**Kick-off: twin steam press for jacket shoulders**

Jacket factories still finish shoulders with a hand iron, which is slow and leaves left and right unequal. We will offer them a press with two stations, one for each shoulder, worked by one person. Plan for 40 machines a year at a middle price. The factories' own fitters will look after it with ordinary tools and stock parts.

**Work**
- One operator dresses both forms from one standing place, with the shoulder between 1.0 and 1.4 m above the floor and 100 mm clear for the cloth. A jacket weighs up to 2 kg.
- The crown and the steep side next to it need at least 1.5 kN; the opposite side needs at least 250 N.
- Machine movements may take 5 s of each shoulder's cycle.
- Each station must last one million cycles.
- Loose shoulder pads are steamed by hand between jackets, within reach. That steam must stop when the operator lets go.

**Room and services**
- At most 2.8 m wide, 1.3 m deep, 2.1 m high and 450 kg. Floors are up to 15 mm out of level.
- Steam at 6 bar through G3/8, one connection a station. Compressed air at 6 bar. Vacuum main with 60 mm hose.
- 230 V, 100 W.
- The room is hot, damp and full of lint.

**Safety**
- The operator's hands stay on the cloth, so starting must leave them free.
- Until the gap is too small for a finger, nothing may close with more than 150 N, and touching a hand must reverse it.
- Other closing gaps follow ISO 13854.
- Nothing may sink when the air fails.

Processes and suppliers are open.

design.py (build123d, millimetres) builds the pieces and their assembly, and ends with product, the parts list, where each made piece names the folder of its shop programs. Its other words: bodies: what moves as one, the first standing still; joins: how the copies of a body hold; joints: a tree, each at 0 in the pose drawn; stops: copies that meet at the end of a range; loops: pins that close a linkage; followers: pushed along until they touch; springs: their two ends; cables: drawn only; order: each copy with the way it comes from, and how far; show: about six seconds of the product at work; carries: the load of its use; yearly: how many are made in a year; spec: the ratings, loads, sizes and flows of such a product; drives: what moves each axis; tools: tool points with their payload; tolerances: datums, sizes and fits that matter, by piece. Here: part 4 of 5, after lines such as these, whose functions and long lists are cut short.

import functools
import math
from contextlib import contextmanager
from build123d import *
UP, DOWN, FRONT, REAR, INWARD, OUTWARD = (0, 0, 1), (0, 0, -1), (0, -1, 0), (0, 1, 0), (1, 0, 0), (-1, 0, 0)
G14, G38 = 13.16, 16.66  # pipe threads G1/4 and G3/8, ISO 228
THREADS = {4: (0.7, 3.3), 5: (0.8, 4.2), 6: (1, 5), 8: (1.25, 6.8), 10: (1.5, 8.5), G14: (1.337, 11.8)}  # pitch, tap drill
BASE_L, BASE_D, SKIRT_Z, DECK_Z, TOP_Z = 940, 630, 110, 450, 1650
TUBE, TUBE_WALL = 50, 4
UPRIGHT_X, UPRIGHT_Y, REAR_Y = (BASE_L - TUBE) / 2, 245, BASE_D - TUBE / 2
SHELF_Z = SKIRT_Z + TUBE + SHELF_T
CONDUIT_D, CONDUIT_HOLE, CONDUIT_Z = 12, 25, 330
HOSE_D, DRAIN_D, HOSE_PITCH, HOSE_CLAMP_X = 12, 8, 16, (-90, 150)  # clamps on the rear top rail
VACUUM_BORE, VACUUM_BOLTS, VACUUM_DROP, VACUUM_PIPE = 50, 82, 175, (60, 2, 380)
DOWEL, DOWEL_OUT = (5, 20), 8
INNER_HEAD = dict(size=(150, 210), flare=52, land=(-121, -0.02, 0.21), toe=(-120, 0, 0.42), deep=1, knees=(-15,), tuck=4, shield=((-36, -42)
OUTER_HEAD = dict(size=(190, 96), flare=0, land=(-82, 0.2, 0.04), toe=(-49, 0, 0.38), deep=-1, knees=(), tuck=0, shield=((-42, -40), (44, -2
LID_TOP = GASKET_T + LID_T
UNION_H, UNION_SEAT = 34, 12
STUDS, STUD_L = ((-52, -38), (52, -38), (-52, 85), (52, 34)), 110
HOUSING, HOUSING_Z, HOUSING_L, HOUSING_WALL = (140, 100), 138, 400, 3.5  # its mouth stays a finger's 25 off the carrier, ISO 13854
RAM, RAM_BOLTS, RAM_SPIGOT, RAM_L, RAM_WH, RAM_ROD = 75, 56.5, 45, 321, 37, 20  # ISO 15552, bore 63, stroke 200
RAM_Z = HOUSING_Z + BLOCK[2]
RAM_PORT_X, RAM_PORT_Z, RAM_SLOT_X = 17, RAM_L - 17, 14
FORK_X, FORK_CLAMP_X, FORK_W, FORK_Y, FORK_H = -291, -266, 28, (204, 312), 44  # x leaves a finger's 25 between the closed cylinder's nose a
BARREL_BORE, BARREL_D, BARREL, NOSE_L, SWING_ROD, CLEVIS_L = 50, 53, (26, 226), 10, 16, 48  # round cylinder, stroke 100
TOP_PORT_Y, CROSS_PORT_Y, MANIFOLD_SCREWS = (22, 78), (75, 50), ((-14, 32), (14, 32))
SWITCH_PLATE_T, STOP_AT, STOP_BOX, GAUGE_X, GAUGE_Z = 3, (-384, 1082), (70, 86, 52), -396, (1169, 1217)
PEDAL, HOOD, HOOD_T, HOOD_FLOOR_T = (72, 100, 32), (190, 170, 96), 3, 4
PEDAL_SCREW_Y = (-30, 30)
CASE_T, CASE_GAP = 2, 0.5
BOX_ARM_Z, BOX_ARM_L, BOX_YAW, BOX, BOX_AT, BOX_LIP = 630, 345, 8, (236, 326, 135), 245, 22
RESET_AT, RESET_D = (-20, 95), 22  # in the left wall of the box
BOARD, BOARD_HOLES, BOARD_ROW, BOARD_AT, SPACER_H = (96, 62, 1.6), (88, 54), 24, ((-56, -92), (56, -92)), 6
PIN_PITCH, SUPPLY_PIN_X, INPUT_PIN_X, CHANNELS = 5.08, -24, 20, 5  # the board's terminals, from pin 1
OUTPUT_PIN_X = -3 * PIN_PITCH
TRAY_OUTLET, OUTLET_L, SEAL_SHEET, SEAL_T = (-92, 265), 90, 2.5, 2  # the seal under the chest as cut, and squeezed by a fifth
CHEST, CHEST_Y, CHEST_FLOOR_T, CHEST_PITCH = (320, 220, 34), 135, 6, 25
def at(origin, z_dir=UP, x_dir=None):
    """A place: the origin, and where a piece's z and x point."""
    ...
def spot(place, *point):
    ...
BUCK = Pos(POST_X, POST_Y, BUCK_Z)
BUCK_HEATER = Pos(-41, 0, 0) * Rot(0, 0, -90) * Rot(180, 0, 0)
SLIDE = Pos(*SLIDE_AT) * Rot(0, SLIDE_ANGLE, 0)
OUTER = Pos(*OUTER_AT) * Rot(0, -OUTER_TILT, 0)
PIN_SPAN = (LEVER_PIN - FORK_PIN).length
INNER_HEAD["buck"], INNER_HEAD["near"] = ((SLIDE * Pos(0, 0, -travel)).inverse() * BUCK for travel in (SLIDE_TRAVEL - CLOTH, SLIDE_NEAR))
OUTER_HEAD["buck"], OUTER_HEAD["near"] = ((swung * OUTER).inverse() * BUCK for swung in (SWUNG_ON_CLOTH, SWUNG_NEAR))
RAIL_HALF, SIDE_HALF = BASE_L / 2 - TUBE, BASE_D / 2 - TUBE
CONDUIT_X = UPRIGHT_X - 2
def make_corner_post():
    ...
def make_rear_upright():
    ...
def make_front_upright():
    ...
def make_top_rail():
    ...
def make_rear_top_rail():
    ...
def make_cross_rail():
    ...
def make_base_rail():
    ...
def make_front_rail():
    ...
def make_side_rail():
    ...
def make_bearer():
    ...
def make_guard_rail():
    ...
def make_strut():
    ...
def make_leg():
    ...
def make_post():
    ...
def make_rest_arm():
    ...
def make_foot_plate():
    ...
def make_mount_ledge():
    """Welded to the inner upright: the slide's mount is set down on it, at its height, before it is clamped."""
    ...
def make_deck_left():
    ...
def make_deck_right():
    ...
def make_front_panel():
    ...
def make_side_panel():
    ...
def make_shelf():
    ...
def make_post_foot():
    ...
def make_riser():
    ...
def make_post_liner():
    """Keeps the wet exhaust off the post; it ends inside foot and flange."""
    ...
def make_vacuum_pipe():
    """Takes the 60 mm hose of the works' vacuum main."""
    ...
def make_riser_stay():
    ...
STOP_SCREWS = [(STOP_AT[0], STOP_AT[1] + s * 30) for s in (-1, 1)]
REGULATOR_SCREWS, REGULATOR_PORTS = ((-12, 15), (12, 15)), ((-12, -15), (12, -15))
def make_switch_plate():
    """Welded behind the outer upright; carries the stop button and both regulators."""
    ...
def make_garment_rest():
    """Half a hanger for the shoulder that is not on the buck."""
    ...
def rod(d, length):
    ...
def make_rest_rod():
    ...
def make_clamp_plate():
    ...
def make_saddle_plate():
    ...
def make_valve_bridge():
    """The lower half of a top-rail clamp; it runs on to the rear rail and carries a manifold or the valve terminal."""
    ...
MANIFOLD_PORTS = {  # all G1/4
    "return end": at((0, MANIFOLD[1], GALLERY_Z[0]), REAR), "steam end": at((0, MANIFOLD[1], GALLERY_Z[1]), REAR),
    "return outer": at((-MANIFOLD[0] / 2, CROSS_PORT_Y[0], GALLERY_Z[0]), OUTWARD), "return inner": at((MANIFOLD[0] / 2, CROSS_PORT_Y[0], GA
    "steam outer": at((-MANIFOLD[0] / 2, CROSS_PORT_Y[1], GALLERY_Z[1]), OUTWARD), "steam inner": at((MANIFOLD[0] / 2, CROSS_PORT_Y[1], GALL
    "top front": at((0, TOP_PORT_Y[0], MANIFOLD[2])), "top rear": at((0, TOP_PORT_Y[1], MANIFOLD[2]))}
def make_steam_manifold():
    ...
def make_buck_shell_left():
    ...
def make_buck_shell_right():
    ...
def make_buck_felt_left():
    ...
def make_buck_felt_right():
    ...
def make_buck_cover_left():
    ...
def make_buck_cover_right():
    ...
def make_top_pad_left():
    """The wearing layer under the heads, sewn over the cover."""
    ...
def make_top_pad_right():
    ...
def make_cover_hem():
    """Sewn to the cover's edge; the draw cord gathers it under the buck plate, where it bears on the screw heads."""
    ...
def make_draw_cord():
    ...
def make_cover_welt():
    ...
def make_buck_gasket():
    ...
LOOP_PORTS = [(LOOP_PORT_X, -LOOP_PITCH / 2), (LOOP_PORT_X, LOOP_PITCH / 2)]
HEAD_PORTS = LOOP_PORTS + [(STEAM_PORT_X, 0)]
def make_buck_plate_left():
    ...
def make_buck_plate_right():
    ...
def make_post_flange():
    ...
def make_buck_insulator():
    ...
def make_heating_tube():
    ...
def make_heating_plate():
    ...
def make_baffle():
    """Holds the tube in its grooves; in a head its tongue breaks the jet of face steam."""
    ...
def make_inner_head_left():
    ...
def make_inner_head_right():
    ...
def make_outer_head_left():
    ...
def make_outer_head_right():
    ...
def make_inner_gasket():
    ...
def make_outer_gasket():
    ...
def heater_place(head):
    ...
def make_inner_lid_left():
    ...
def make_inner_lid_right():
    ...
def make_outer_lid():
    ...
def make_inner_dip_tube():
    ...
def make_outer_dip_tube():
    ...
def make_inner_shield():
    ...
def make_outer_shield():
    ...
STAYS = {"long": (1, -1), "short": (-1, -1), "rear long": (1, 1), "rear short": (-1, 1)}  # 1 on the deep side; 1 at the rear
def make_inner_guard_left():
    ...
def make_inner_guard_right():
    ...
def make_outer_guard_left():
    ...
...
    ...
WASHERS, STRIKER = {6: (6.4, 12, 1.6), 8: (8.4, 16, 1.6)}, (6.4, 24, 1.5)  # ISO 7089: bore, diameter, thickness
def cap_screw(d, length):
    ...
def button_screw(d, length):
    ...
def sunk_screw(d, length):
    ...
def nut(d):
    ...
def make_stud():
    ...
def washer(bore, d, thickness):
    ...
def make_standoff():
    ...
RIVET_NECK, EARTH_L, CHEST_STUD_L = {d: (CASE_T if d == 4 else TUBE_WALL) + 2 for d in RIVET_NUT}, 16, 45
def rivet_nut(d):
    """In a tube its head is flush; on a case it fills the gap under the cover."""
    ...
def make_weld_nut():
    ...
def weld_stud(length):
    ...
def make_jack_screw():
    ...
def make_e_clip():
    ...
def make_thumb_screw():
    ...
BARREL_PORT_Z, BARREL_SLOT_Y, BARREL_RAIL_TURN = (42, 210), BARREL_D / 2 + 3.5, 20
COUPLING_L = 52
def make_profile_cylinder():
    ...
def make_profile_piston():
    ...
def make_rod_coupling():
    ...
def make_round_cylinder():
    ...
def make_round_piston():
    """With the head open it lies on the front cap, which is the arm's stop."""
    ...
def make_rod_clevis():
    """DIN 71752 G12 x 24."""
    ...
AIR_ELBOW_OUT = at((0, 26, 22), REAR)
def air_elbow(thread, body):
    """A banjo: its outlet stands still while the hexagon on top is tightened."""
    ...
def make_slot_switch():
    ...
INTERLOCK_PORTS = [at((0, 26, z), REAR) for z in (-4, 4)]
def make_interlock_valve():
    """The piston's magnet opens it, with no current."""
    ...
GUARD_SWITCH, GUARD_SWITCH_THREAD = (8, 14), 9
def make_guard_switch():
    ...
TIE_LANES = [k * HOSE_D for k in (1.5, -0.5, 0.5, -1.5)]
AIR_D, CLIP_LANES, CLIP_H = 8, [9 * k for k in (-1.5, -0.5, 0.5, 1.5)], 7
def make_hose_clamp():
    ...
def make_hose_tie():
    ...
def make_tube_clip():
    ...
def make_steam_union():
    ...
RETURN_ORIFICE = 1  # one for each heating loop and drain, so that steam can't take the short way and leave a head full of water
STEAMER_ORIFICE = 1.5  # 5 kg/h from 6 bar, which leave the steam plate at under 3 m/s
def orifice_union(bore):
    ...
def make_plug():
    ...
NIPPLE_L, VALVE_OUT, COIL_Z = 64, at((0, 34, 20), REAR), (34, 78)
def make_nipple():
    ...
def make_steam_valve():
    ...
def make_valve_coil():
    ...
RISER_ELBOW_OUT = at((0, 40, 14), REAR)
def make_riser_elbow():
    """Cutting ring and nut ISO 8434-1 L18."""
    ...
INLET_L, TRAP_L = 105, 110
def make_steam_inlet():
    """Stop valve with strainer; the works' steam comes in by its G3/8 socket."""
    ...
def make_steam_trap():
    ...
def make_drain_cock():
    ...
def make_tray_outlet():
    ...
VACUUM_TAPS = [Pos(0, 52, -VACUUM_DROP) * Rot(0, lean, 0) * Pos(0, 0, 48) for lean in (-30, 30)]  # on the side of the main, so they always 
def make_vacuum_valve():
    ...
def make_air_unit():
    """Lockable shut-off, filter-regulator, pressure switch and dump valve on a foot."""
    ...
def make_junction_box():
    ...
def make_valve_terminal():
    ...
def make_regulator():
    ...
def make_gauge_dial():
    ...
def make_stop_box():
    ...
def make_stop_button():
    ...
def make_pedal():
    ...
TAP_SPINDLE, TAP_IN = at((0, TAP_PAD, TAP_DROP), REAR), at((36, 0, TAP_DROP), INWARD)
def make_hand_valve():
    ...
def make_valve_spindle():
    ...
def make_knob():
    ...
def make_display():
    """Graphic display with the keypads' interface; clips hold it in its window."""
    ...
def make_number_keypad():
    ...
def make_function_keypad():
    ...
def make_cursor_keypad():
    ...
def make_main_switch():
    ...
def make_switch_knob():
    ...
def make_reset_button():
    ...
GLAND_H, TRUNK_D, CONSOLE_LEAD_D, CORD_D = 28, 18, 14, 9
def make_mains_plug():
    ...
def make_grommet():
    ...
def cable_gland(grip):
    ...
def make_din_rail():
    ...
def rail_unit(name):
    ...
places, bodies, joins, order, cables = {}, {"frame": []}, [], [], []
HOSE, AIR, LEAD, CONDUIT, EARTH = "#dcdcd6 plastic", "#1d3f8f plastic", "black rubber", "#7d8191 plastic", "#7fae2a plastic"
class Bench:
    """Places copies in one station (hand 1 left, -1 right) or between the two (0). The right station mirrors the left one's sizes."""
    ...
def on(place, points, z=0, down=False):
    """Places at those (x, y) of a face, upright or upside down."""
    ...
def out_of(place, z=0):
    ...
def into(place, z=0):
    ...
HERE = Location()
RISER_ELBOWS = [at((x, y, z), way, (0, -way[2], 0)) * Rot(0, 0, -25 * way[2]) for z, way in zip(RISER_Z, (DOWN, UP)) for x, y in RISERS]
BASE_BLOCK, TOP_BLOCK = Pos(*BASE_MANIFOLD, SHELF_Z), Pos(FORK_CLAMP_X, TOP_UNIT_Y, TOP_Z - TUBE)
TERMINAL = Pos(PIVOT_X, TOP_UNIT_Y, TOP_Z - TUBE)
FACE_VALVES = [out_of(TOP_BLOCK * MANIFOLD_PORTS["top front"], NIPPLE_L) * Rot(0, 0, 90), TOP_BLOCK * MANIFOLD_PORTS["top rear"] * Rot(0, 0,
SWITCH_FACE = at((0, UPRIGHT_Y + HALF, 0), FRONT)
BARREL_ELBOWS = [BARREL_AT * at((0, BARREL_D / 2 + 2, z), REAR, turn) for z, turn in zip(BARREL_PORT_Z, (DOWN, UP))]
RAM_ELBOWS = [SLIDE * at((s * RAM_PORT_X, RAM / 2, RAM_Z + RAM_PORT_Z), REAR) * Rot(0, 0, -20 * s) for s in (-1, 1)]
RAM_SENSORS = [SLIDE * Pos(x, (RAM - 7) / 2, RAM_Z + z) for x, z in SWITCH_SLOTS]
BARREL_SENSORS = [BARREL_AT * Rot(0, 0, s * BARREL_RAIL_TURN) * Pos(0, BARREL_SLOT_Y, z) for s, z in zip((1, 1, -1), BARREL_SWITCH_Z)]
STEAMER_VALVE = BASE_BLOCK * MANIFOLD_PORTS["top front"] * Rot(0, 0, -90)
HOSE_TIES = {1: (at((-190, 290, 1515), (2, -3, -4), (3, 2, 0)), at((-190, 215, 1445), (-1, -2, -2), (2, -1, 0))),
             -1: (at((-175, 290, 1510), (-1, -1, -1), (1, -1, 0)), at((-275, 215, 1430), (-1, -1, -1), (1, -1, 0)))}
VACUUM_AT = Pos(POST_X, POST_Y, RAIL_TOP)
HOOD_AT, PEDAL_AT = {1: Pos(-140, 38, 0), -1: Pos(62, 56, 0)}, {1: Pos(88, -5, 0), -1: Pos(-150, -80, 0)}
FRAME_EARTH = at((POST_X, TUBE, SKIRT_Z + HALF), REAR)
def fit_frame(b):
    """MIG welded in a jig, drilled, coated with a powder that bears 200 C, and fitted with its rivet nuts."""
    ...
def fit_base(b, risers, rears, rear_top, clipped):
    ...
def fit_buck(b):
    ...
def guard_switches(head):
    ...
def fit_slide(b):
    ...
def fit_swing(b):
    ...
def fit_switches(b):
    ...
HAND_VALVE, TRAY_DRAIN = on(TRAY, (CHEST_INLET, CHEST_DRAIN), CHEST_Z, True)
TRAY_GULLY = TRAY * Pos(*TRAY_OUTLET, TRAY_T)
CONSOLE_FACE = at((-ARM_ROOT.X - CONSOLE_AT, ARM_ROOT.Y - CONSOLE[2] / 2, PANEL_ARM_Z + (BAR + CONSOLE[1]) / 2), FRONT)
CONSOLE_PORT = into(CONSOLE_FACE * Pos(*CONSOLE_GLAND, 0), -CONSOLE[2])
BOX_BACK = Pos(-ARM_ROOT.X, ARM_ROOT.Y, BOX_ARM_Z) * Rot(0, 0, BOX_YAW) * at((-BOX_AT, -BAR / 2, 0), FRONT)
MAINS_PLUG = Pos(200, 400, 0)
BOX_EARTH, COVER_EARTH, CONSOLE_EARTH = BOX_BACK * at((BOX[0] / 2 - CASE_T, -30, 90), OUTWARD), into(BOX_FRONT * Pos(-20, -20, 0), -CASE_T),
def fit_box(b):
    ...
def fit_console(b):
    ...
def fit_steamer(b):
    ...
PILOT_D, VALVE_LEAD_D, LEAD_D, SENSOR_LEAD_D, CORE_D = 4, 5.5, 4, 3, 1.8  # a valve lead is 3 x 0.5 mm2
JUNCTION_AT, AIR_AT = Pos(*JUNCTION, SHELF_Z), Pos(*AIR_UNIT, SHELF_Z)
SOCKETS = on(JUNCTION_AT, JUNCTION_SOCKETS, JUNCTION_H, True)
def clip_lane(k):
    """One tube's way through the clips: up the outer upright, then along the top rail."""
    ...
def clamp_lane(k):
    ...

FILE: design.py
def lay_steam(b):
    """Braided PTFE hose in a heat sleeve, 16 bar 200 C."""
    arm, head = f"{b.side} arm", f"{b.side} inner head"
    base, top = ({name: out_of(block * port, UNION_H) for name, port in MANIFOLD_PORTS.items()} for block in (BASE_BLOCK, TOP_BLOCK))
    low_feed, low_back, high_feed, high_back = (elbow * RISER_ELBOW_OUT for elbow in RISER_ELBOWS)
    b.run(HOSE_D, HOSE, base["top rear"], (-170, 498, 325), (-260, 498, 346), into(low_feed))
    b.run(HOSE_D, HOSE, low_back, (-260, 525, 340), (-120, 545, 330), (-45, 560, 285), (-45, 585, 215), (-95, 622, 176), into(base["return end"]))
    b.run(HOSE_D, HOSE, high_feed, (-290, 485, 1735), (-205, 500, 1720), (-185, 545, 1675), (-235, 562, 1642), into(top["steam end"]))
    b.run(HOSE_D, HOSE, top["return end"], (-220, 560, 1612), (-165, 535, 1630), (-185, 505, 1690), (-270, 515, 1705), into(high_back))
    for k, (source, port) in enumerate(zip((base["steam inner"], base["return inner"]), on(BUCK * BUCK_HEATER, LOOP_PORTS, LID_TOP + UNION_H, True))):
        x = port.position.X
        b.run(HOSE_D, HOSE, source, (-30 + 10 * k, 440 + 16 * k, 230), (x - 25, 330, 420), (x, 310, 620), (x, 262, 880), port)
    b.run(HOSE_D, HOSE, out_of(BASE_BLOCK * MANIFOLD_PORTS["return outer"], TRAP_L), at((-320, 545, SHELF_Z + 12), REAR), at((-320, BASE_D + 20, SHELF_Z + 12), REAR))  # to the works' condensate main

    def sucked(k):
        """From a tapping of the vacuum valve up through the inner rear upright."""
        y = REAR_Y + (0.5 - k) * (DRAIN_D + 1)
        return VACUUM_AT * VACUUM_TAPS[k], (40 + 90 * k, 300, 365), (200, 480 - 20 * k, 340), (350, y, 300), at((RAIL_HALF + TUBE_WALL / 2, y, CONDUIT_Z), (1, 0, 0.7)), at((450, y, CONDUIT_Z + 60)), at((CONDUIT_X, y, TOP_Z + 2))

    b.body = arm
    for tie in HOSE_TIES[b.hand][::-1]:
        b.put("Hose tie", tie, REAR, 500)  # it comes in on its hoses, and swings with them
    b.body = "frame"

    def to_outer_head(k, port):
        ties = [(arm, tie * Pos(TIE_LANES[k], 0, 0)) for tie in HOSE_TIES[b.hand]]
        return *ties, (arm, OUTER * at((-38 + 0.8 * TIE_LANES[k], 25 - 0.8 * TIE_LANES[k], 118), (-1, -1, -1), (1, -1, 0))), (arm, port)

    outward, inward = ((top[f"steam {side}"], top[f"return {side}"], valve * VALVE_OUT) for side, valve in zip(("outer", "inner"), FACE_VALVES))
    to_outer, to_inner = (outward, inward)[::b.hand]
    *ports, drain = on(OUTER, HEAD_PORTS + [OUTER_HEAD["drain"]], LID_TOP + UNION_H, True)
    slack = [((-410, 425, 1590), (-397, 403, 1530)), ((-410, 450, 1567), (-421, 379, 1530)), ((-405, 410, 1730), (-385, 400, 1595))]  # the left station's loops for the swing
    for k, (source, port) in enumerate(zip(to_outer, ports)):
        (_, y, z), lane = source.position, TIE_LANES[k]
        loop = [*slack[k], (-290, 328 + lane, 1560)] if b.hand > 0 else [(-90 + lane, y + 12, z - 14), (-70 + lane, 385, 1590), (-128 + lane, 338 - lane / 2, 1560)]
        b.run(HOSE_D, HOSE, source, *loop, *to_outer_head(k, port))
    loop = [(-260, 625, 1670), (-320, 560, 1650), (-385, 440, 1550), (-383, 340, 1555), (-290, 310, 1560)] if b.hand > 0 else [(-180, 610, 1662), (-140, 550, 1655), (-140, 470, 1590), (-165, 360, 1565)]
    b.run(DRAIN_D, HOSE, *sucked(0), (400, 620, 1700), *[into(clamp) for clamp in clamp_lane(3)[::-1]], *loop, *to_outer_head(3, drain))
    for k, (source, port) in enumerate(zip(to_inner, on(SLIDE * heater_place(INNER_HEAD), HEAD_PORTS, LID_TOP + UNION_H, True))):
        turn, (_, y, z) = at(spot(port, -38, 0, -36), FRONT), source.position
        loop = [(-115 - 15 * k, y + 45, z + 14), (-130 - 15 * k, 550 + 8 * k, 1666 + 4 * k)] if b.hand > 0 else [(-380, y + 8, z + 50 - 20 * k), (-335, 470 + 7 * k, 1760 + 14 * k), (-220, 565 + 19 * k, 1715)]
        b.run(HOSE_D, HOSE, source, *loop, *clamp_lane(k), (265 + 15 * k, 520 + 8 * k, 1680), (300 + 15 * k, 400, 1620), (head, (315 + 15 * k, 335, 1490)), (head, turn), (head, port))
    beside = [(head, SLIDE * at((68, y, 84), FRONT)) for y in (120, -45)]
    b.run(DRAIN_D, HOSE, *sucked(1), (415, 565, 1695), (390, 510, 1620), (385, 430, 1400), *beside, (head, into(SLIDE * Pos(*INNER_HEAD["drain"], 0), LID_TOP + UNION_H)))


def lay_air(b):
    barrel = f"{b.side} barrel"
    for k in range(3):  # closing air by way of each regulator, and opening air
        *rising, high, corner, last = clip_lane(k + 1)
        feed = AIR_AT * at((-25, 12 + 12 * k, 122), OUTWARD), at((-408, 316 + 10 * k, 450)), *rising
        onward = high, corner, at((FORK_CLAMP_X, 292, corner.position.Z), INWARD), last, (-30 + 12 * k, 310 - 10 * k, 1617), TERMINAL * at((15 * k - 15, 0, 17), REAR)
        if k < 2:
            inlet, outlet = on(SWITCH_FACE * Pos(GAUGE_X, GAUGE_Z[k], 0), REGULATOR_PORTS, -12, True)
            b.run(AIR_D, AIR, *feed, at((-415 - 8 * k, 316, GAUGE_Z[k] - 60)), into(inlet))
            b.run(AIR_D, AIR, outlet, at((-384, 328 - 12 * k, GAUGE_Z[k] + 40)), *onward)
        else:
            b.run(AIR_D, AIR, *feed, *onward)
    rear, front = (into(elbow * AIR_ELBOW_OUT) for elbow in BARREL_ELBOWS)
    b.run(AIR_D, AIR, TERMINAL * at((-45, 22, 62), OUTWARD), (-70, 395, 1700), (-140, 390, 1790), (barrel, (-235, 360, 1800)), (barrel, rear))
    b.run(AIR_D, AIR, TERMINAL * at((-45, 22, 46), OUTWARD), (-60, 390, 1640), (barrel, (-85, 380, 1665)), (barrel, front))
    for k, elbow in enumerate(RAM_ELBOWS):
        b.run(AIR_D, AIR, TERMINAL * at((45, 50, 62 - 16 * k), INWARD), (300, 340, 1670), (470, 285, 1690 - 22 * k), spot(elbow * AIR_ELBOW_OUT, 0, 0, 70) + Vector(0, 15), into(elbow * AIR_ELBOW_OUT))
    for k in range(3):  # pilot air to and from the interlock valve, and to the check valve
        ram, round_one = (into(sensors[2] * INTERLOCK_PORTS[k]) if k < 2 else into(check, 38) for sensors, check in ((RAM_SENSORS, RAM_ELBOWS[1]), (BARREL_SENSORS, BARREL_ELBOWS[0])))
        b.run(PILOT_D, AIR, TERMINAL * at((45, 36, 46 + 8 * k), INWARD), (300, 325 + 5 * k, 1660), (480, 298 + 5 * k, 1660), spot(ram, 0, 0, -45) - Vector(20, 0, 8), ram)
        low, high = ((-80 + 10 * k, 400 + 5 * k, 1655 + 5 * k), (-125 + 10 * k, 400 + 5 * k, 1690 + 5 * k)) if k < 2 else ((-105, 360, 1670), (-205, 405, 1695))  # slack for the rocking cylinder
        b.run(PILOT_D, AIR, TERMINAL * at((-45, 8, 46 + 8 * k), OUTWARD), low, (barrel, high), (barrel, round_one))
    b.run(PILOT_D, AIR, AIR_AT * at((25, 36, 122), INWARD), (-130, 335, 240), (-65, 265, 260), VACUUM_AT * at((-28, 15, -VACUUM_DROP - 50), INWARD))  # pilot air of the vacuum valve


def lay_guard_lead(b, body, head, place, *onward):
    """From the front switch round the lid to the rear one, and on from there."""
    (w, d), deep, (front, rear) = head["size"], head["deep"], (place * out_of(switch, -8) for switch in guard_switches(head))
    round_lid = [place * at((deep * x, y, LID_TOP - 8), way) for x, y, way in
                 ((w / 2 + 8, -d / 2, REAR), (w / 2 + 4, d / 2 - 8, REAR), (w / 2 - 8, d / 2 + 3, (-deep, 0, 0)), (20 - w / 2 - head["flare"], d / 2 + 3, (-deep, 0, 0)))]
    b.run(SENSOR_LEAD_D, LEAD, *[(body, stop) for stop in (front * at((4 * deep, 0, 0), (deep, 0, 0)), *round_lid, rear * at((0, -4, 0), (-deep, 1, 0), UP))])
    b.run(SENSOR_LEAD_D, LEAD, (body, rear * at((0, 4, 0), REAR)), *onward)


def lay_leads(b):
    arm, head, barrel = (f"{b.side} {name}" for name in ("arm", "inner head", "barrel"))
    inputs = on(TERMINAL, [(x, y) for x in (-15, 15) for y in (80, 92, 104, 116)], 62, True)
    for valve, socket, (top, y) in zip(FACE_VALVES, inputs[2:4], ((1810, 420), (1775, 450))):
        b.run(VALVE_LEAD_D, LEAD, valve * Pos(0, 13, COIL_Z[1]), (-205, y, top), (-90, y + 20, 1720), (5, socket.position.Y, 1700), socket)
    for switch, socket in zip(BARREL_SENSORS, inputs[:2]):
        b.run(SENSOR_LEAD_D, LEAD, (barrel, switch * at((0, 2.5, 0), REAR)), (-100, 415, 1720), (5, socket.position.Y, 1692), socket)
    for (x, z), socket, way in zip(SWITCH_SLOTS, inputs[4:6], (1, -1)):
        mouth = HOUSING_Z + LEAD_HOLE_Z
        inside = [SLIDE * at((u, y, w), (0, lean, way)) for u, y, w, lean in ((x, RAM / 2, RAM_Z + z, 0.3), (x / 2, RAM / 2 + 3, mouth - 16 * way, 0))]
        b.run(SENSOR_LEAD_D, LEAD, *inside, SLIDE * at((x / 2, HOUSING[1] / 2 + 6, mouth), REAR), (520, 300, 1682), (300, 365, 1690), (100, socket.position.Y, 1692), socket)
    lay_guard_lead(b, arm, OUTER_HEAD, OUTER, (arm, (-165, 195, 1330)), (arm, (-150, 160, 1400)), (arm, (-70, 145, 1510)), (arm, (5, 155, 1620)), (10, 200, 1712), (-5, 270, 1705), (0, 400, 1705), (45, 455, 1700), inputs[6])
    lay_guard_lead(b, head, INNER_HEAD, SLIDE, (head, (230, 325, 1465)), (265, 370, 1540), (235, 430, 1650), (110, 475, 1705), inputs[7])
    b.run(CONDUIT_D, "#b9b9c0 plastic", JUNCTION_AT * at((0, 135, 18), REAR), (-230, 380, 200), (-250, 540, 240), (-350, REAR_Y, 270), at((-RAIL_HALF - TUBE_WALL / 2, REAR_Y, CONDUIT_Z), (-1, 0, 0.8)),
          at((-450, REAR_Y, CONDUIT_Z + 60)), at((-CONDUIT_X, REAR_Y, TOP_Z + 2)), at((-CONDUIT_X, REAR_Y - 45, TOP_Z + 45), FRONT), (-440, 400, 1685), (-380, 335, 1670), (-290, 335, 1640), (-80, 340, 1635), TERMINAL * at((-33, 14, 17), INWARD))
    b.run(6, LEAD, SWITCH_FACE * at((STOP_AT[0], STOP_AT[1] - STOP_BOX[1] / 2 - 14, 24), FRONT), (-402, 278, 975), *[into(clip) for clip in clip_lane(0)[1::-1]], at((-396, 306, 450), DOWN),
          (-370, 300, 360), (-220, 260, 280), SOCKETS[2])
    b.run(VALVE_LEAD_D, LEAD, AIR_AT * Pos(0, 145, 165), (-322, 420, 362), (-160, 240, 275), SOCKETS[1])
    b.run(VALVE_LEAD_D, LEAD, VACUUM_AT * at((-28, 0, -VACUUM_DROP - 65), OUTWARD), (-70, 245, 260), SOCKETS[5])
    if b.hand > 0:
        b.run(VALVE_LEAD_D, LEAD, at(spot(STEAMER_VALVE, 0, 0, COIL_Z[1] - 12) - Vector(0, 15), FRONT), (-185, 300, 300), (-175, 180, 280), SOCKETS[0])
    b.run(LEAD_D, EARTH, JUNCTION_AT * at((30, 20, 18), INWARD), (30, 150, 185), into(FRAME_EARTH, EARTH_L))
    for pedal, socket, x in zip((out_of(HOOD_AT[b.hand], HOOD_FLOOR_T), PEDAL_AT[b.hand]), SOCKETS[3:5], (140, 165)):
        tail = pedal * at((0, PEDAL[1] / 2, 18), REAR)
        b.run(6, "#9a9a9a plastic", tail, (tail.position.X + 10, 205, 8), (x - 20, 300, 20), (x, 310, 120), (x - 10, 190, 200), (90, 115, 250), (-70, socket.position.Y - 10, 270), socket)


def lay_middle(b):
    glands = [out_of(BOX_BACK * gland, GLAND_H) for gland in BOX_GLANDS]
    for hand, gland in zip((1, -1), glands):
        station = Bench(hand)
        end = at(station.point(spot(JUNCTION_AT, 30, 0, 18)), station.way(OUTWARD), UP)
        b.run(TRUNK_D, CONDUIT, out_of(gland, -GLAND_H - 8), gland, station.point((440, 110, 300)), station.point((100, 95, 195)), end)
    left = Bench(1)
    feed = at(left.point((STEAMER_VALVE * VALVE_OUT).position), left.way(INWARD), UP)
    b.run(HOSE_D, HOSE, feed, left.point((20, 440, 300)), left.point((150, 410, 325)), left.point((440, 330, 335)), (60, 300, 440), (150, 230, 640), (175, 190, 790), (120, 125, 838),
          into(HAND_VALVE * TAP_IN, UNION_H))
    for k, outlet in enumerate((out_of(TRAY_DRAIN, TRAP_L), into(TRAY_GULLY, -OUTLET_L))):  # falling all the way to the works' floor drain
        gully = at(left.point((330 + 20 * k, BASE_D + 40, 175)), left.way((0, 1, -0.3)), left.way(INWARD))
        b.run(HOSE_D, HOSE, outlet, (-60, 260 + 50 * k, 690), (10, 335 + 20 * k, 560), (-40, 375 + 20 * k, 400), left.point((440, 430 + 20 * k, 290)), gully)
    b.run(CONSOLE_LEAD_D, CONDUIT, CONSOLE_FACE * at((20, 10, -30), (0.3, -1, -0.3), Vector(1, 0.3)), out_of(CONSOLE_PORT, -8), out_of(CONSOLE_PORT, GLAND_H), (175, 290, 1070), (205, 250, 980), (225, 150, 830), (270, 85, 750), into(glands[2]), into(glands[2], -GLAND_H - 8))
    b.run(CORD_D, LEAD, MAINS_PLUG * at((0, -40, 18), FRONT), (200, 300, 60), (205, 200, 400), (245, 120, 560), (250, 65, 640), into(glands[3]), into(glands[3], -GLAND_H - 8))

    star = out_of(BOX_EARTH, EARTH_L)  # the earth wires and the leads in the console
    b.run(LEAD_D, EARTH, into(glands[3], -GLAND_H - 8), spot(BOX_BACK, 72, 5, 90), into(star))
    b.run(LEAD_D, EARTH, star, spot(BOX_BACK, 50, -120, 100), spot(BOX_BACK, -60, -120, 100), spot(BOX_BACK, -45, -45, 95), into(COVER_EARTH, EARTH_L))
    for gland, via in zip(glands, ((-40, -110, 62), (45, -115, 62), (70, 45, 80))):
        b.run(LEAD_D, EARTH, star, spot(BOX_BACK, 75, -30, 85), spot(BOX_BACK, *via), out_of(gland, -GLAND_H - 8))
    b.run(LEAD_D, EARTH, into(CONSOLE_PORT, -8), spot(CONSOLE_FACE, -20, -55, -38), into(CONSOLE_EARTH, EARTH_L))
    for (x, y), socket in zip(KEYPAD_TAILS, ((15, 40), (-60, 20), (0, 20))):
        b.run(0.5, LEAD, CONSOLE_FACE * at((x, y, 0), DOWN), CONSOLE_FACE * at((x, y, -26), DOWN), CONSOLE_FACE * Pos(*socket, -26))

    def wire(*stops, d=LEAD_D):
        """A lead in the box, from (point, way) to (point, way)"""
        b.run(d, LEAD, BOX_BACK * at(*stops[0]), *[spot(BOX_BACK, *p) for p in stops[1:-1]], BOX_BACK * at(*stops[-1]))

    wire(((110, 40, 90), OUTWARD), (25, 15, 100), (50, -30, 110), (85, 0, 120), ((27, 68, 110), OUTWARD))  # mains, live and neutral, to the main switch; its loop lets the cover off
    wire(((27, 92, 110), INWARD), (60, 140, 110), (-5, 145, 125), (-10, 110, 105), ((74, 134, 50), DOWN))  # main switch to breaker, with a like loop
    wire(((74, 70, 50), UP), (55, 70, 72), ((36, 70, 43), DOWN))  # breaker to power supply
    wire(((0, 136, 43), UP), (-40, 140, 85), (-75, 125, 70), ((-80, 121, 32), DOWN))  # 24 V to the terminals
    wire(((-72, 83, 32), UP), (-60, 72, 72), ((-44, 68, 51), DOWN))  # terminals to safety relay
    wire(((-88, 83, 32), UP), (-85, 58, 68), ((-80, 32, 46), DOWN))  # terminals to controller
    wire(((-BOX[0] / 2 + 30, *RESET_AT), INWARD), (-66, 25, 88), ((-60, 68, 51), DOWN))  # reset button to safety relay
    wire(((-26, 68, 51), UP), (-26, 50, 70), ((-26, 32, 46), DOWN))  # safety relay to controller: tripped, and the controller's own stop
    wire(((110, 78, 90), OUTWARD), (75, 50, 85), ((60, 32, 46), DOWN))  # console to controller
    for (x, y), gland in zip(BOARD_AT, BOX_GLANDS):
        top, mouth = CASE_T + SPACER_H + BOARD[2] + 3, (gland.position.X, gland.position.Y + 8, gland.position.Z)
        for k, source in enumerate(((-80, 83, 32), (-34, 68, 51))):  # 0 V from the terminals, 24 V from the safety relay
            pin = x + SUPPLY_PIN_X - k * PIN_PITCH
            wire((source, UP), (x / 2 - 30 - 5 * k, 30, 80), (pin, -50, 75), ((pin, y + BOARD_ROW, top), DOWN), d=CORE_D)
        inputs, outputs = x + INPUT_PIN_X - (CHANNELS - 1) / 2 * PIN_PITCH, x + OUTPUT_PIN_X + (CHANNELS - 0.5) * PIN_PITCH
        wire(((inputs, -32, 46), UP), (inputs, -55, 66), ((inputs, y + BOARD_ROW, top), DOWN))  # five cores from the controller to the board's inputs
        wire(((outputs, y - BOARD_ROW, top), UP), (mouth, FRONT))  # ten cores, two for each valve, to the conduit
        wire(((x - 10, -32, 46), UP), (x - 10, -70, 70), (mouth, FRONT))  # controller's inputs to the conduit
        wire(((-52, 68, 51), UP), (x / 2 - 20, 20, 82), (x / 2 - 20, -70, 78), (mouth, FRONT))  # the safety relay's inputs and its valves' cores to the conduit


for hand in (1, -1):
    bench = Bench(hand)
    with bench.group("station", UP, 100):
        with bench.group("frame", UP, 100):
            tubes = fit_frame(bench)
        fit_base(bench, *tubes)
        fit_buck(bench)
        fit_slide(bench)
        fit_swing(bench)
    fit_switches(bench)
    lay_steam(bench)
    lay_air(bench)
    lay_leads(bench)
bench = Bench(0)
fit_steamer(bench)
fit_box(bench)
fit_console(bench)
lay_middle(bench)


def copies(name, piece):
    return [place * piece for place in places[name]]


if __name__ == "__main__":
    assembly = Compound(children=[
        *copies("Corner post", make_corner_post()),  # Corner post
        *copies("Rear upright", make_rear_upright()),  # Rear upright
        *copies("Front upright", make_front_upright()),  # Front upright
        *copies("Top rail", make_top_rail()),  # Top rail
        *copies("Rear top rail", make_rear_top_rail()),  # Rear top rail
        *copies("Cross rail", make_cross_rail()),  # Cross rail
        *copies("Base rail", make_base_rail()),  # Base rail
        *copies("Front rail", make_front_rail()),  # Front rail
        *copies("Side rail", make_side_rail()),  # Side rail
        *copies("Guard rail", make_guard_rail()),  # Guard rail
        *copies("Strut", make_strut()),  # Strut
        *copies("Switch plate", make_switch_plate()),  # Switch plate
        *copies("Riser stay", make_riser_stay()),  # Riser stay
        *copies("Riser", make_riser()),  # Riser
        *copies("Post", make_post()),  # Post
        *copies("Post foot", make_post_foot()),  # Post foot
        *copies("Post flange", make_post_flange()),  # Post flange
        *copies("Post liner", make_post_liner()),  # Post liner
        *copies("Mount ledge", make_mount_ledge()),  # Mount ledge
        *copies("Rest arm", make_rest_arm()),  # Rest arm
        *copies("Clamp plate", make_clamp_plate()),  # Clamp plate
        *copies("Console bar", make_console_bar()),  # Console bar
        *copies("Console arm", make_console_arm()),  # Console arm
        *copies("Tray arm", make_tray_arm()),  # Tray arm
        *copies("Box arm", make_box_arm()),  # Box arm
        *copies("Shelf", make_shelf()),  # Shelf
        *copies("Leg", make_leg()),  # Leg
        *copies("Foot plate", make_foot_plate()),  # Foot plate
        *copies("Carrier plate left", make_carrier_plate_left()),  # Carrier plate left
        *copies("Carrier plate right", make_carrier_plate_right()),  # Carrier plate right
        *copies("Deck left", make_deck_left()),  # Deck left
        *copies("Deck right", make_deck_right()),  # Deck right
        *copies("Front panel", make_front_panel()),  # Front panel
        *copies("Side panel", make_side_panel()),  # Side panel
        *copies("Steamer tray", make_steamer_tray()),  # Steamer tray
        *copies("Drive mount left", make_drive_mount_left()),  # Drive mount left
        *copies("Drive mount right", make_drive_mount_right()),  # Drive mount right
        *copies("Drive housing", make_drive_housing()),  # Drive housing
        *copies("Housing cap", make_housing_cap()),  # Housing cap
        *copies("Rod cover", make_rod_cover()),  # Rod cover
        *copies("Buck shell left", make_buck_shell_left()),  # Buck shell left
        *copies("Buck shell right", make_buck_shell_right()),  # Buck shell right
        *copies("Inner head left", make_inner_head_left()),  # Inner head left
        *copies("Inner head right", make_inner_head_right()),  # Inner head right
        *copies("Outer head left", make_outer_head_left()),  # Outer head left
        *copies("Outer head right", make_outer_head_right()),  # Outer head right
        *copies("Buck felt left", make_buck_felt_left()),  # Buck felt left
        *copies("Buck felt right", make_buck_felt_right()),  # Buck felt right
        *copies("Buck cover left", make_buck_cover_left()),  # Buck cover left
        *copies("Buck cover right", make_buck_cover_right()),  # Buck cover right
        *copies("Top pad left", make_top_pad_left()),  # Top pad left
        *copies("Top pad right", make_top_pad_right()),  # Top pad right
        *copies("Cover hem", make_cover_hem()),  # Cover hem
        *copies("Cover welt", make_cover_welt()),  # Cover welt
        *copies("Draw cord", make_draw_cord()),  # Draw cord
        *copies("Buck gasket", make_buck_gasket()),  # Buck gasket
        *copies("Inner gasket", make_inner_gasket()),  # Inner gasket
        *copies("Outer gasket", make_outer_gasket()),  # Outer gasket
        *copies("Buck plate left", make_buck_plate_left()),  # Buck plate left
        *copies("Buck plate right", make_buck_plate_right()),  # Buck plate right
        *copies("Inner lid left", make_inner_lid_left()),  # Inner lid left
        *copies("Inner lid right", make_inner_lid_right()),  # Inner lid right
        *copies("Outer lid", make_outer_lid()),  # Outer lid
        *copies("Heating plate", make_heating_plate()),  # Heating plate
        *copies("Guide block", make_guide_block()),  # Guide block
        *copies("Garment rest", make_garment_rest()),  # Garment rest
        *copies("Vacuum pipe", make_vacuum_pipe()),  # Vacuum pipe
        *copies("Pivot block", make_pivot_block()),  # Pivot block
        *copies("Cylinder fork left", make_cylinder_fork_left()),  # Cylinder fork left
        *copies("Cylinder fork right", make_cylinder_fork_right()),  # Cylinder fork right
        *copies("Buck insulator", make_buck_insulator()),  # Buck insulator
        *copies("Stem insulator", make_stem_insulator()),  # Stem insulator
        *copies("Guard lug", make_guard_lug()),  # Guard lug
        *copies("Front stay guide", make_front_stay_guide()),  # Front stay guide
        *copies("Rear stay guide", make_rear_stay_guide()),  # Rear stay guide
        *copies("Heating tube", make_heating_tube()),  # Heating tube
        *copies("Inner dip tube", make_inner_dip_tube()),  # Inner dip tube
        *copies("Outer dip tube", make_outer_dip_tube()),  # Outer dip tube
        *copies("Baffle", make_baffle()),  # Baffle
        *copies("Inner shield", make_inner_shield()),  # Inner shield
        *copies("Outer shield", make_outer_shield()),  # Outer shield
        *copies("Steam plate", make_steam_plate()),  # Steam plate
        *copies("Chest floor", make_chest_floor()),  # Chest floor
        *copies("Chest seal", make_chest_seal()),  # Chest seal
        *copies("Valve bracket", make_valve_bracket()),  # Valve bracket
        *copies("Steam manifold", make_steam_manifold()),  # Steam manifold
        *copies("Inner guard left", make_inner_guard_left()),  # Inner guard left
        *copies("Inner guard right", make_inner_guard_right()),  # Inner guard right
        *copies("Outer guard left", make_outer_guard_left()),  # Outer guard left
        *copies("Outer guard right", make_outer_guard_right()),  # Outer guard right
        *copies("Inner long stay", make_inner_long_stay()),  # Inner long stay
        *copies("Inner short stay", make_inner_short_stay()),  # Inner short stay
        *copies("Inner rear long stay", make_inner_rear_long_stay()),  # Inner rear long stay
        *copies("Inner rear short stay", make_inner_rear_short_stay()),  # Inner rear short stay
        *copies("Outer long stay", make_outer_long_stay()),  # Outer long stay
        *copies("Outer short stay", make_outer_short_stay()),  # Outer short stay
        *copies("Outer rear long stay", make_outer_rear_long_stay()),  # Outer rear long stay
        *copies("Outer rear short stay", make_outer_rear_short_stay()),  # Outer rear short stay
        *copies("Guard spring", make_guard_spring()),  # Guard spring
        *copies("Rest rod", make_rest_rod()),  # Rest rod
        *copies("Head stem", make_head_stem()),  # Head stem
        *copies("Guide bush", make_guide_bush()),  # Guide bush
        *copies("Pivot bush", make_pivot_bush()),  # Pivot bush
        *copies("Guide rod", make_guide_rod()),  # Guide rod
        *copies("Pivot shaft", make_pivot_shaft()),  # Pivot shaft
        *copies("Pin", make_pin()),  # Pin
        *copies("Cover seal", make_cover_seal()),  # Cover seal
        *copies("Steam handle", make_steam_handle()),  # Steam handle
        *copies("Bearer", make_bearer()),  # Bearer
        *copies("Saddle plate", make_saddle_plate()),  # Saddle plate
        *copies("Valve bridge", make_valve_bridge()),  # Valve bridge
        *copies("Lever", make_lever()),  # Lever
        *copies("Swing arm", make_swing_arm()),  # Swing arm
        *copies("Console case", make_console_case()),  # Console case
        *copies("Console back", make_console_back()),  # Console back
        *copies("Electrical box", make_electrical_box()),  # Electrical box
        *copies("Box cover", make_box_cover()),  # Box cover
        *copies("Pedal hood", make_pedal_hood()),  # Pedal hood
        *copies("Hood floor", make_hood_floor()),  # Hood floor
        *copies("Valve board", make_valve_board()),  # Valve board
        *copies("Cap screw M3x6", cap_screw(3, 6)),  # Cap screw M3x6
        *copies("Cap screw M4x25", cap_screw(4, 25)),  # Cap screw M4x25
        *copies("Cap screw M5x30", cap_screw(5, 30)),  # Cap screw M5x30
        *copies("Cap screw M5x35", cap_screw(5, 35)),  # Cap screw M5x35
        *copies("Cap screw M6x16", cap_screw(6, 16)),  # Cap screw M6x16
        *copies("Cap screw M6x20", cap_screw(6, 20)),  # Cap screw M6x20
        *copies("Cap screw M6x25", cap_screw(6, 25)),  # Cap screw M6x25
        *copies("Cap screw M6x40", cap_screw(6, 40)),  # Cap screw M6x40
        *copies("Cap screw M8x20", cap_screw(8, 20)),  # Cap screw M8x20
        *copies("Cap screw M8x25", cap_screw(8, 25)),  # Cap screw M8x25
        *copies("Cap screw M8x70", cap_screw(8, 70)),  # Cap screw M8x70
        *copies("Cap screw M8x80", cap_screw(8, 80)),  # Cap screw M8x80
        *copies("Cap screw M10x30", cap_screw(10, 30)),  # Cap screw M10x30
        *copies("Cap screw M10x35", cap_screw(10, 35)),  # Cap screw M10x35
        *copies("Button screw M4x6", button_screw(4, 6)),  # Button screw M4x6
        *copies("Button screw M4x12", button_screw(4, 12)),  # Button screw M4x12
        *copies("Button screw M5x25", button_screw(5, 25)),  # Button screw M5x25
        *copies("Button screw M6x10", button_screw(6, 10)),  # Button screw M6x10
        *copies("Button screw M6x16", button_screw(6, 16)),  # Button screw M6x16
        *copies("Panel screw", button_screw(5, 16)),  # Panel screw
        *copies("Jack screw", make_jack_screw()),  # Jack screw
        *copies("Standoff", make_standoff()),  # Standoff
        *copies("Sunk screw M4x12", sunk_screw(4, 12)),  # Sunk screw M4x12
        *copies("Sunk screw M6x20", sunk_screw(6, 20)),  # Sunk screw M6x20
        *copies("Sunk screw M8x25", sunk_screw(8, 25)),  # Sunk screw M8x25
        *copies("Nut M6", nut(6)),  # Nut M6
        *copies("Nut M10", nut(10)),  # Nut M10
        *copies("Thin nut M12", nut(12)),  # Thin nut M12
        *copies("Thin nut M16", nut(16)),  # Thin nut M16
        *copies("Stud", make_stud()),  # Stud
        *copies("E-clip", make_e_clip()),  # E-clip
        *copies("Washer M8", washer(*WASHERS[8])),  # Washer M8
        *copies("Spring seat", washer(*WASHERS[6])),  # Spring seat
        *copies("Striker", washer(*STRIKER)),  # Striker
        *copies("Dowel", rod(*DOWEL)),  # Dowel
        *copies("Rivet nut M4", rivet_nut(4)),  # Rivet nut M4
        *copies("Rivet nut M5", rivet_nut(5)),  # Rivet nut M5
        *copies("Rivet nut M6", rivet_nut(6)),  # Rivet nut M6
        *copies("Rivet nut M8", rivet_nut(8)),  # Rivet nut M8
        *copies("Weld nut", make_weld_nut()),  # Weld nut
        *copies("Earth stud", weld_stud(EARTH_L)),  # Earth stud
        *copies("Chest stud", weld_stud(CHEST_STUD_L)),  # Chest stud
        *copies("Thumb screw", make_thumb_screw()),  # Thumb screw
        *copies("Profile cylinder", make_profile_cylinder()),  # Profile cylinder
        *copies("Profile piston", make_profile_piston()),  # Profile piston
        *copies("Rod coupling", make_rod_coupling()),  # Rod coupling
        *copies("Round cylinder", make_round_cylinder()),  # Round cylinder
        *copies("Round piston", make_round_piston()),  # Round piston
        *copies("Rod clevis", make_rod_clevis()),  # Rod clevis
        *copies("Slide throttle", air_elbow(G38, 22)),  # Slide throttle
        *copies("Slide check valve", air_elbow(G38, 22)),  # Slide check valve
        *copies("Swing throttle", air_elbow(G14, 18)),  # Swing throttle
        *copies("Swing check valve", air_elbow(G14, 18)),  # Swing check valve
        *copies("Slot switch", make_slot_switch()),  # Slot switch
        *copies("Near switch", make_slot_switch()),  # Near switch
        *copies("Interlock valve", make_interlock_valve()),  # Interlock valve
        *copies("Guard switch", make_guard_switch()),  # Guard switch
        *copies("Hose clamp", make_hose_clamp()),  # Hose clamp
        *copies("Hose tie", make_hose_tie()),  # Hose tie
        *copies("Tube clip", make_tube_clip()),  # Tube clip

        *copies("Steam union", make_steam_union()),  # Steam union
        *copies("Orifice union", orifice_union(RETURN_ORIFICE)),  # Orifice union
        *copies("Steamer union", orifice_union(STEAMER_ORIFICE)),  # Steamer union
        *copies("Tray outlet", make_tray_outlet()),  # Tray outlet
        *copies("Outlet nut", nut(G14)),  # Outlet nut
        *copies("Drain cock", make_drain_cock()),  # Drain cock
        *copies("Plug", make_plug()),  # Plug
        *copies("Nipple", make_nipple()),  # Nipple
        *copies("Steam valve", make_steam_valve()),  # Steam valve
        *copies("Valve coil", make_valve_coil()),  # Valve coil
        *copies("Riser elbow", make_riser_elbow()),  # Riser elbow
        *copies("Steam inlet", make_steam_inlet()),  # Steam inlet
        *copies("Steam trap", make_steam_trap()),  # Steam trap
        *copies("Vacuum valve", make_vacuum_valve()),  # Vacuum valve
        *copies("Air unit", make_air_unit()),  # Air unit
        *copies("Junction box", make_junction_box()),  # Junction box
        *copies("Valve terminal", make_valve_terminal()),  # Valve terminal
        *copies("Regulator", make_regulator()),  # Regulator
        *copies("Gauge dial", make_gauge_dial()),  # Gauge dial
        *copies("Stop box", make_stop_box()),  # Stop box
        *copies("Stop button", make_stop_button()),  # Stop button
        *copies("Pedal", make_pedal()),  # Pedal
        *copies("Hand valve", make_hand_valve()),  # Hand valve
        *copies("Valve spindle", make_valve_spindle()),  # Valve spindle
        *copies("Knob", make_knob()),  # Knob
        *copies("Display", make_display()),  # Display
        *copies("Number keypad", make_number_keypad()),  # Number keypad
        *copies("Function keypad", make_function_keypad()),  # Function keypad
        *copies("Cursor keypad", make_cursor_keypad()),  # Cursor keypad
        *copies("Main switch", make_main_switch()),  # Main switch
        *copies("Switch knob", make_switch_knob()),  # Switch knob
        *copies("Reset button", make_reset_button()),  # Reset button
        *copies("Button nut", nut(RESET_D)),  # Button nut
        *copies("Grommet", make_grommet()),  # Grommet
        *copies("Trunk gland", cable_gland(TRUNK_D)),  # Trunk gland
        *copies("Console gland", cable_gland(CONSOLE_LEAD_D)),  # Console gland
        *copies("Cord gland", cable_gland(CORD_D)),  # Cord gland
        *copies("Gland nut", nut(25)),  # Gland nut
        *copies("Mains plug", make_mains_plug()),  # Mains plug
        *copies("DIN rail", make_din_rail()),  # DIN rail
        *copies("Breaker", rail_unit("Breaker")),  # Breaker
        *copies("Power supply", rail_unit("Power supply")),  # Power supply
        *copies("Safety relay", rail_unit("Safety relay")),  # Safety relay
        *copies("Terminal block", rail_unit("Terminal block")),  # Terminal block
        *copies("Controller", rail_unit("Controller")),  # Controller
    ])

STEEL, SHEET, ALU, STAINLESS = "mild steel S235", "steel DC01", "aluminium 6061-T6", "stainless steel 304"
WHITE, DARK, BLUE, TEAL, RED = "#e4e3ec paint", "#262a28 paint", "#4f9cc2 paint", "#68b2c0 paint", "#8c1a18 paint"
RAM_NAME = "pneumatic cylinder ISO 15552 63 x 200, cushioned, FKM seals, both G3/8 ports at the rear"
BARREL_NAME = "round pneumatic cylinder 50 x 100 with rear eye, cushioned, FKM seals"
VALVE_NAME = "steam solenoid valve G1/4, seat 2.8, 24 V 8 W, 10 bar 180 C"
GAUGE_NAME = "panel air regulator 0 to 10 bar with gauge"
STOP_NAME = "emergency stop button in its box, 2 NC contacts, 24 V"
SWITCH_NAME = "snap-in rotary main switch 230 V 16 A, 2 pole, lockable, IP65"
TAP_NAME = "self-closing steam ball valve G1/4 with return spring, long spindle, mounting pad and swivel outlet, 10 bar 180 C"


def made(material, finish, *names):
    return {name: {"folder": name.lower().replace(" ", "_"), "material": material, "finish": finish} for name in names}


def unit(title, finish, grams, *threads, **more):
    return {"bought": title, "finish": finish, "grams": grams, "threads": list(threads), **more}


def female(d, pitch, z0, z1, place=HERE):
    return {"male": False, "d": d, "pitch": pitch, "from": list(spot(place, 0, 0, z0)), "to": list(spot(place, 0, 0, z1))}


def male(d, pitch, z0, z1, place=HERE):
    return female(d, pitch, z0, z1, place) | {"male": True}


def steam_way(*unions):
    """Live steam between two unions of the left station."""
    inlet, outlet = (Bench(1).point(spot(union, 0, 0, UNION_H - 3)) for union in unions)
    return {"of": "steam", "bar": 6, "in": inlet, "out": outlet, "bore": 5}


PIPE_END = male(G14, 1.337, 0, -9)
FOOT_THREADS = [female(6, 1, 0, 15, Pos(x, y, 0)) for x, y in MANIFOLD_SCREWS]
# Grades: insulators and lugs of glass-cloth laminate; pads and covers of aramid; the cover seal of EPDM foam
PIECES = {
    **made(STEEL, WHITE, "Corner post", "Rear upright", "Front upright", "Top rail", "Rear top rail", "Cross rail", "Base rail", "Front rail", "Side rail", "Guard rail",
           "Strut", "Switch plate", "Riser stay", "Mount ledge", "Post", "Post foot", "Post flange", "Rest arm", "Clamp plate", "Console bar", "Console arm", "Tray arm",
           "Box arm", "Shelf"),
    **made(STEEL, DARK, "Leg", "Foot plate", "Carrier plate left", "Carrier plate right"),
    **made(STEEL, "#c9ccc4 paint", "Deck left", "Deck right"),
    **made(SHEET, BLUE, "Front panel", "Side panel"),
    **made(SHEET, "#7cc6e4 paint", "Steamer tray"),
    **made(STEEL, TEAL, "Drive mount left", "Drive mount right"),
    **made("aluminium 6063-T6", TEAL, "Drive housing"),
    **made(ALU, TEAL, "Housing cap"),
    **made("aluminium A356", "aluminium", "Buck shell left", "Buck shell right", "Inner head left", "Inner head right", "Outer head left", "Outer head right"),
    **made("felt", "white felt", "Buck felt left", "Buck felt right"),
    **made("fabric", "#3f5fa8 fabric", "Buck cover left", "Buck cover right", "Cover hem", "Cover welt"),
    **made("felt", "#e2a56c felt", "Top pad left", "Top pad right"),
    **made("aluminium 1050-H14", "aluminium", "Buck gasket", "Inner gasket", "Outer gasket"),
    **made("silicone", "grey rubber", "Chest seal"),
    **made(ALU, "aluminium", "Buck plate left", "Buck plate right", "Inner lid left", "Inner lid right", "Outer lid", "Heating plate", "Guide block", "Garment rest",
           "Vacuum pipe", "Rod cover"),
    **made(ALU, WHITE, "Pivot block"),
    **made(ALU, DARK, "Cylinder fork left", "Cylinder fork right"),
    **made("phenolic laminate", "#5a4028 plastic", "Buck insulator", "Stem insulator", "Guard lug"),
    **made("PTFE", "white plastic", "Front stay guide", "Rear stay guide"),
    **made(STAINLESS, "stainless steel", "Heating tube", "Baffle", "Inner shield", "Outer shield", "Steam plate", "Chest floor", "Steam manifold",
           "Post liner", "Inner dip tube", "Outer dip tube", "Guard spring"),
    **made(STAINLESS, WHITE, "Riser", "Inner guard left", "Inner guard right", "Outer guard left", "Outer guard right",
           *(f"{kind} {name} stay" for kind in ("Inner", "Outer") for name in STAYS)),
    **made("alloy steel 42CrMo4", "blackened steel", "Rest rod"),
    **made(STEEL, "blackened steel", "Head stem"),
    **made("brass C360", "brass", "Valve bracket"),
    **made("hardened shaft steel", "chrome", "Guide rod"),
    **made("steel C45", "blackened steel", "Pin"),
    **made("foam", "black rubber", "Cover seal"),
    **made("alloy steel 42CrMo4", "chrome", "Steam handle"),
    **made("structural steel S355", WHITE, "Bearer", "Saddle plate", "Valve bridge", "Lever"),
    **made("structural steel S355", "#5c6c5a paint", "Swing arm", "Pivot shaft"),
    **made(SHEET, "#8d8499 paint", "Console case", "Console back"),
    **made(SHEET, "#eeecf0 paint", "Electrical box", "Box cover"),
    **made(SHEET, RED, "Pedal hood"),
    **made(STEEL, RED, "Hood floor"),
    **made("FR4", "green plastic", "Valve board"),
    "Cap screw M3x6": {"bought": "ISO4762 M3x6", "finish": "stainless steel", "material": STAINLESS},
    "Cap screw M4x25": {"bought": "ISO4762 M4x25", "finish": "stainless steel", "material": STAINLESS},
    "Cap screw M5x30": {"bought": "ISO4762 M5x30", "finish": "stainless steel", "material": STAINLESS},
    "Cap screw M5x35": {"bought": "ISO4762 M5x35", "finish": "stainless steel", "material": STAINLESS},
    "Cap screw M6x16": {"bought": "ISO4762 M6x16", "finish": "blackened steel"},
    "Cap screw M6x20": {"bought": "ISO4762 M6x20", "finish": "blackened steel"},
    "Cap screw M6x25": {"bought": "ISO4762 M6x25", "finish": "stainless steel", "material": STAINLESS},
    "Cap screw M6x40": {"bought": "ISO4762 M6x40", "finish": "stainless steel", "material": STAINLESS},
    "Cap screw M8x20": {"bought": "ISO4762 M8x20", "finish": "blackened steel"},
    "Cap screw M8x25": {"bought": "ISO4762 M8x25", "finish": "stainless steel", "material": STAINLESS},
    "Cap screw M8x70": {"bought": "ISO4762 M8x70", "finish": "blackened steel"},
    "Cap screw M8x80": {"bought": "ISO4762 M8x80", "finish": "blackened steel"},
    "Cap screw M10x30": {"bought": "ISO4762 M10x30", "finish": "blackened steel"},
    "Cap screw M10x35": {"bought": "ISO4762 M10x35", "finish": "blackened steel"},
    "Button screw M4x6": {"bought": "ISO7380 M4x6", "finish": "stainless steel", "material": STAINLESS},
    "Button screw M4x12": {"bought": "ISO7380 M4x12", "finish": "stainless steel", "material": STAINLESS},
    "Button screw M5x25": {"bought": "ISO7380 M5x25", "finish": "stainless steel", "material": STAINLESS},
    "Button screw M6x10": {"bought": "ISO7380 M6x10", "finish": "stainless steel", "material": STAINLESS},
    "Button screw M6x16": {"bought": "ISO7380 M6x16", "finish": "stainless steel", "material": STAINLESS},
    "Panel screw": {"bought": "ISO7380 M5x16", "finish": BLUE},
    "Jack screw": {"bought": f"ISO4026 M8x{JACK_L}", "finish": "blackened steel"},
    "Standoff": {"bought": "STANDOFF M3x8"},
    "Sunk screw M4x12": {"bought": "ISO10642 M4x12"},
    "Sunk screw M6x20": {"bought": "ISO10642 M6x20"},
    "Sunk screw M8x25": {"bought": "ISO10642 M8x25"},
    "Nut M6": {"bought": "ISO4032 M6", "finish": "stainless steel", "material": STAINLESS},
    "Nut M10": {"bought": "ISO4032 M10", "finish": "stainless steel", "material": STAINLESS},
    "Thin nut M12": {"bought": "ISO4035 M12x1.25"},
    "Thin nut M16": {"bought": "ISO4035 M16x1.5"},
    "Stud": {"bought": f"ROD M10x{STUD_L}", "finish": "stainless steel", "material": STAINLESS},
    "E-clip": {"bought": "DIN6799 9"},
    "Washer M8": {"bought": "ISO7089 M8"},
    "Spring seat": {"bought": "ISO7089 M6", "finish": WHITE, "material": STAINLESS},
    "Striker": unit("wide washer 6.4 x 24 x 1.5, A2", "stainless steel", 5, material=STAINLESS),
    "Dowel": {"bought": "ISO2338 5x20", "finish": "stainless steel", "material": STAINLESS},
    "Guide bush": unit("wrapped plain bush ISO 3547 20 x 23 x 30, PTFE-lined bronze, runs dry, 280 C", "bronze", 25, material="phosphor bronze"),
    "Pivot bush": unit("wrapped flanged plain bush ISO 3547 30 x 34 x 26, PTFE-lined bronze, runs dry, 280 C", "bronze", 50, material="phosphor bronze"),
    "Draw cord": unit("braided aramid cord 3 mm", "white fabric", 4, material="fabric"),
    "Rivet nut M4": unit("knurled blind rivet nut M4, small head, for a 2 mm wall", "zinc steel", 1, female(4, THREADS[4][0], -RIVET_NECK[4], -RIVET_NECK[4] - 4)),
    "Rivet nut M5": unit("knurled blind rivet nut M5, small head, for a 4 mm wall", "zinc steel", 1.5, female(5, THREADS[5][0], -RIVET_NECK[5], -RIVET_NECK[5] - 5)),
    "Rivet nut M6": unit("knurled blind rivet nut M6, small head, for a 4 mm wall", "zinc steel", 3, female(6, THREADS[6][0], -RIVET_NECK[6], -RIVET_NECK[6] - 6)),
    "Rivet nut M8": unit("knurled blind rivet nut M8, small head, for a 4 mm wall", "zinc steel", 5, female(8, THREADS[8][0], -RIVET_NECK[8], -RIVET_NECK[8] - 8)),
    "Weld nut": unit("weld nut DIN 929 M6", WHITE, 3, female(6, 1, 0, 5), material="mild steel S235"),
    "Earth stud": unit("weld stud ISO 13918 PT M6x16", "steel", 4, male(6, 1, 1, EARTH_L), material="mild steel S235"),
    "Chest stud": unit("weld stud ISO 13918 PT M6x45, A2", "stainless steel", 9, male(6, 1, 1, CHEST_STUD_L), material="stainless steel 304"),
    "Thumb screw": unit("knurled thumb screw DIN 464 M6x16", "zinc steel", 27, male(6, 1, 0, -16)),
    "Profile cylinder": unit(RAM_NAME, "aluminium", 2300, *[female(8, 1.25, 0, 18, Pos(x, y, 0)) for x, y in RAM_SCREWS],
                             *[female(G38, 1.337, 0, -12, at((s * RAM_PORT_X, RAM / 2, RAM_PORT_Z), REAR)) for s in (-1, 1)]),
    "Profile piston": unit(RAM_NAME, "chrome", 950, male(16, 1.5, -RAM_WH, -RAM_WH - 32)),
    "Rod coupling": unit("floating rod coupling M16x1.5", "zinc steel", 400, male(16, 1.5, 0, -22), female(16, 1.5, COUPLING_L, 26)),
    "Round cylinder": unit(BARREL_NAME, "#5f6f60 paint", 980, *[female(G14, 1.337, BARREL_D / 2 + 2, 13, at((0, 0, z), REAR)) for z in BARREL_PORT_Z]),
    "Round piston": unit(BARREL_NAME, "chrome", 440, male(12, 1.25, PIN_SPAN - CLEVIS_L - 8, PIN_SPAN - CLEVIS_L + 18)),
    "Rod clevis": unit("rod clevis DIN 71752 G12x24, M12x1.25", "zinc steel", 120, female(12, 1.25, -CLEVIS_L, -24)),
    "Slide throttle": unit("one-way flow control banjo, G3/8 to 8 mm tube", "black plastic", 70, male(G38, 1.337, 0, -8)),
    "Slide check valve": unit("pilot check valve banjo with flow control, G3/8 to 8 mm tube", "black plastic", 80, male(G38, 1.337, 0, -8)),
    "Swing throttle": unit("one-way flow control banjo, G1/4 to 8 mm tube", "black plastic", 45, male(G14, 1.337, 0, -8)),
    "Swing check valve": unit("pilot check valve banjo with flow control, G1/4 to 8 mm tube", "black plastic", 55, male(G14, 1.337, 0, -8)),
    "Slot switch": unit("magnetic cylinder switch 24 V with slot clamp", "black plastic", 2),
    "Near switch": unit("two-channel magnetic cylinder switch 24 V with set switching window and slot clamp", "black plastic", 3),
    "Interlock valve": unit("magnet-operated pneumatic cylinder sensor, 3/2 valve for 4 mm tube, with slot clamp", "black plastic", 12),
    "Guard switch": unit("sealed plunger limit switch M6, 24 V, 200 C, 0.5 N, with PTFE lead", "stainless steel", 8, male(6, 1, 0, GUARD_SWITCH_THREAD)),
    "Hose clamp": unit("four-way hose clamp, aluminium with silicone liners", "aluminium", 80),
    "Hose tie": unit("silicone hose tie, 200 C", "grey rubber", 1, material="silicone"),
    "Tube clip": unit("self-adhesive clip for four 8 mm tubes", "white plastic", 5),
    "Steam union": unit("stainless steam union G1/4, 8 mm cutting ring and hose swivel, 16 bar 200 C", "stainless steel", 45, PIPE_END),
    "Orifice union": unit("stainless steam union G1/4 with 1 mm orifice and hose swivel, 16 bar 200 C", "stainless steel", 46, PIPE_END),
    "Steamer union": unit("stainless steam union G1/4 with 1.5 mm orifice and hose swivel, 16 bar 200 C", "stainless steel", 46, PIPE_END),
    "Tray outlet": unit("stainless tank outlet G1/4 with seal and hose tail", "stainless steel", 40, male(G14, 1.337, 0, -12)),
    "Outlet nut": unit("stainless lock nut G1/4", "stainless steel", 5, female(G14, 1.337, 0, 5)),
    "Drain cock": unit("stainless drain cock G1/4", "stainless steel", 190, male(G14, 1.337, 0, -CHEST_FLOOR_T)),
    "Plug": unit("stainless plug G1/4", "stainless steel", 22, PIPE_END),
    "Nipple": unit("black-oxidised stainless nipple G1/4 x 64", "blackened steel", 85, PIPE_END, female(G14, 1.337, NIPPLE_L, NIPPLE_L - 11), material="stainless steel 316"),
    "Steam valve": unit(VALVE_NAME, "brass", 230, PIPE_END),
    "Valve coil": unit(VALVE_NAME, "black plastic", 150),
    "Riser elbow": unit("black-oxidised stainless steam elbow, 18 mm cutting ring to hose, 16 bar 200 C", "blackened steel", 130, material="stainless steel 316"),
    "Steam inlet": unit("steam stop valve with strainer, G3/8 inlet, 16 bar", "brass", 420, PIPE_END, female(G38, 1.337, INLET_L, INLET_L - 12)),
    "Steam trap": unit("thermostatic steam trap with check valve G1/4", "stainless steel", 260, PIPE_END),
    "Vacuum valve": unit("air-piloted vacuum valve DN50, 24 V 2 W, with flange seal, two drain tappings and 60 mm pipe clamp", "aluminium", 1900),
    "Air unit": unit("air service unit 10 bar: shut-off, filter-regulator, branch, dump valve 24 V 2 W, pressure switch", "dark grey plastic", 1300, *FOOT_THREADS),
    "Junction box": unit("sensor and valve junction box 24 V, 6 x M12", "black plastic", 300, *FOOT_THREADS),
    "Valve terminal": unit("valve terminal 24 V, for each of two cylinders a spring-return 5/2 valve with outside pilot air, a 3/2 press valve (2 W each) and two preset low-pressure regulators; "
                           "with input and output sockets", "dark grey plastic", 1100, *FOOT_THREADS),
    "Regulator": unit(GAUGE_NAME, "black plastic", 190, *[female(4, 0.7, 0, 10, Pos(x, y, 0)) for x, y in REGULATOR_SCREWS]),
    "Gauge dial": unit(GAUGE_NAME, "white plastic", 10),
    "Stop box": unit(STOP_NAME, "#f0bd32 plastic", 160, *[female(4, 0.7, 0, 10, Pos(0, z - STOP_AT[1], 0)) for _, z in STOP_SCREWS]),
    "Stop button": unit(STOP_NAME, "#d2201c plastic", 30),
    "Pedal": unit("foot switch 24 V", "black plastic", 280, *[female(4, 0.7, 0, 9, Pos(0, y, 0)) for y in PEDAL_SCREW_Y]),
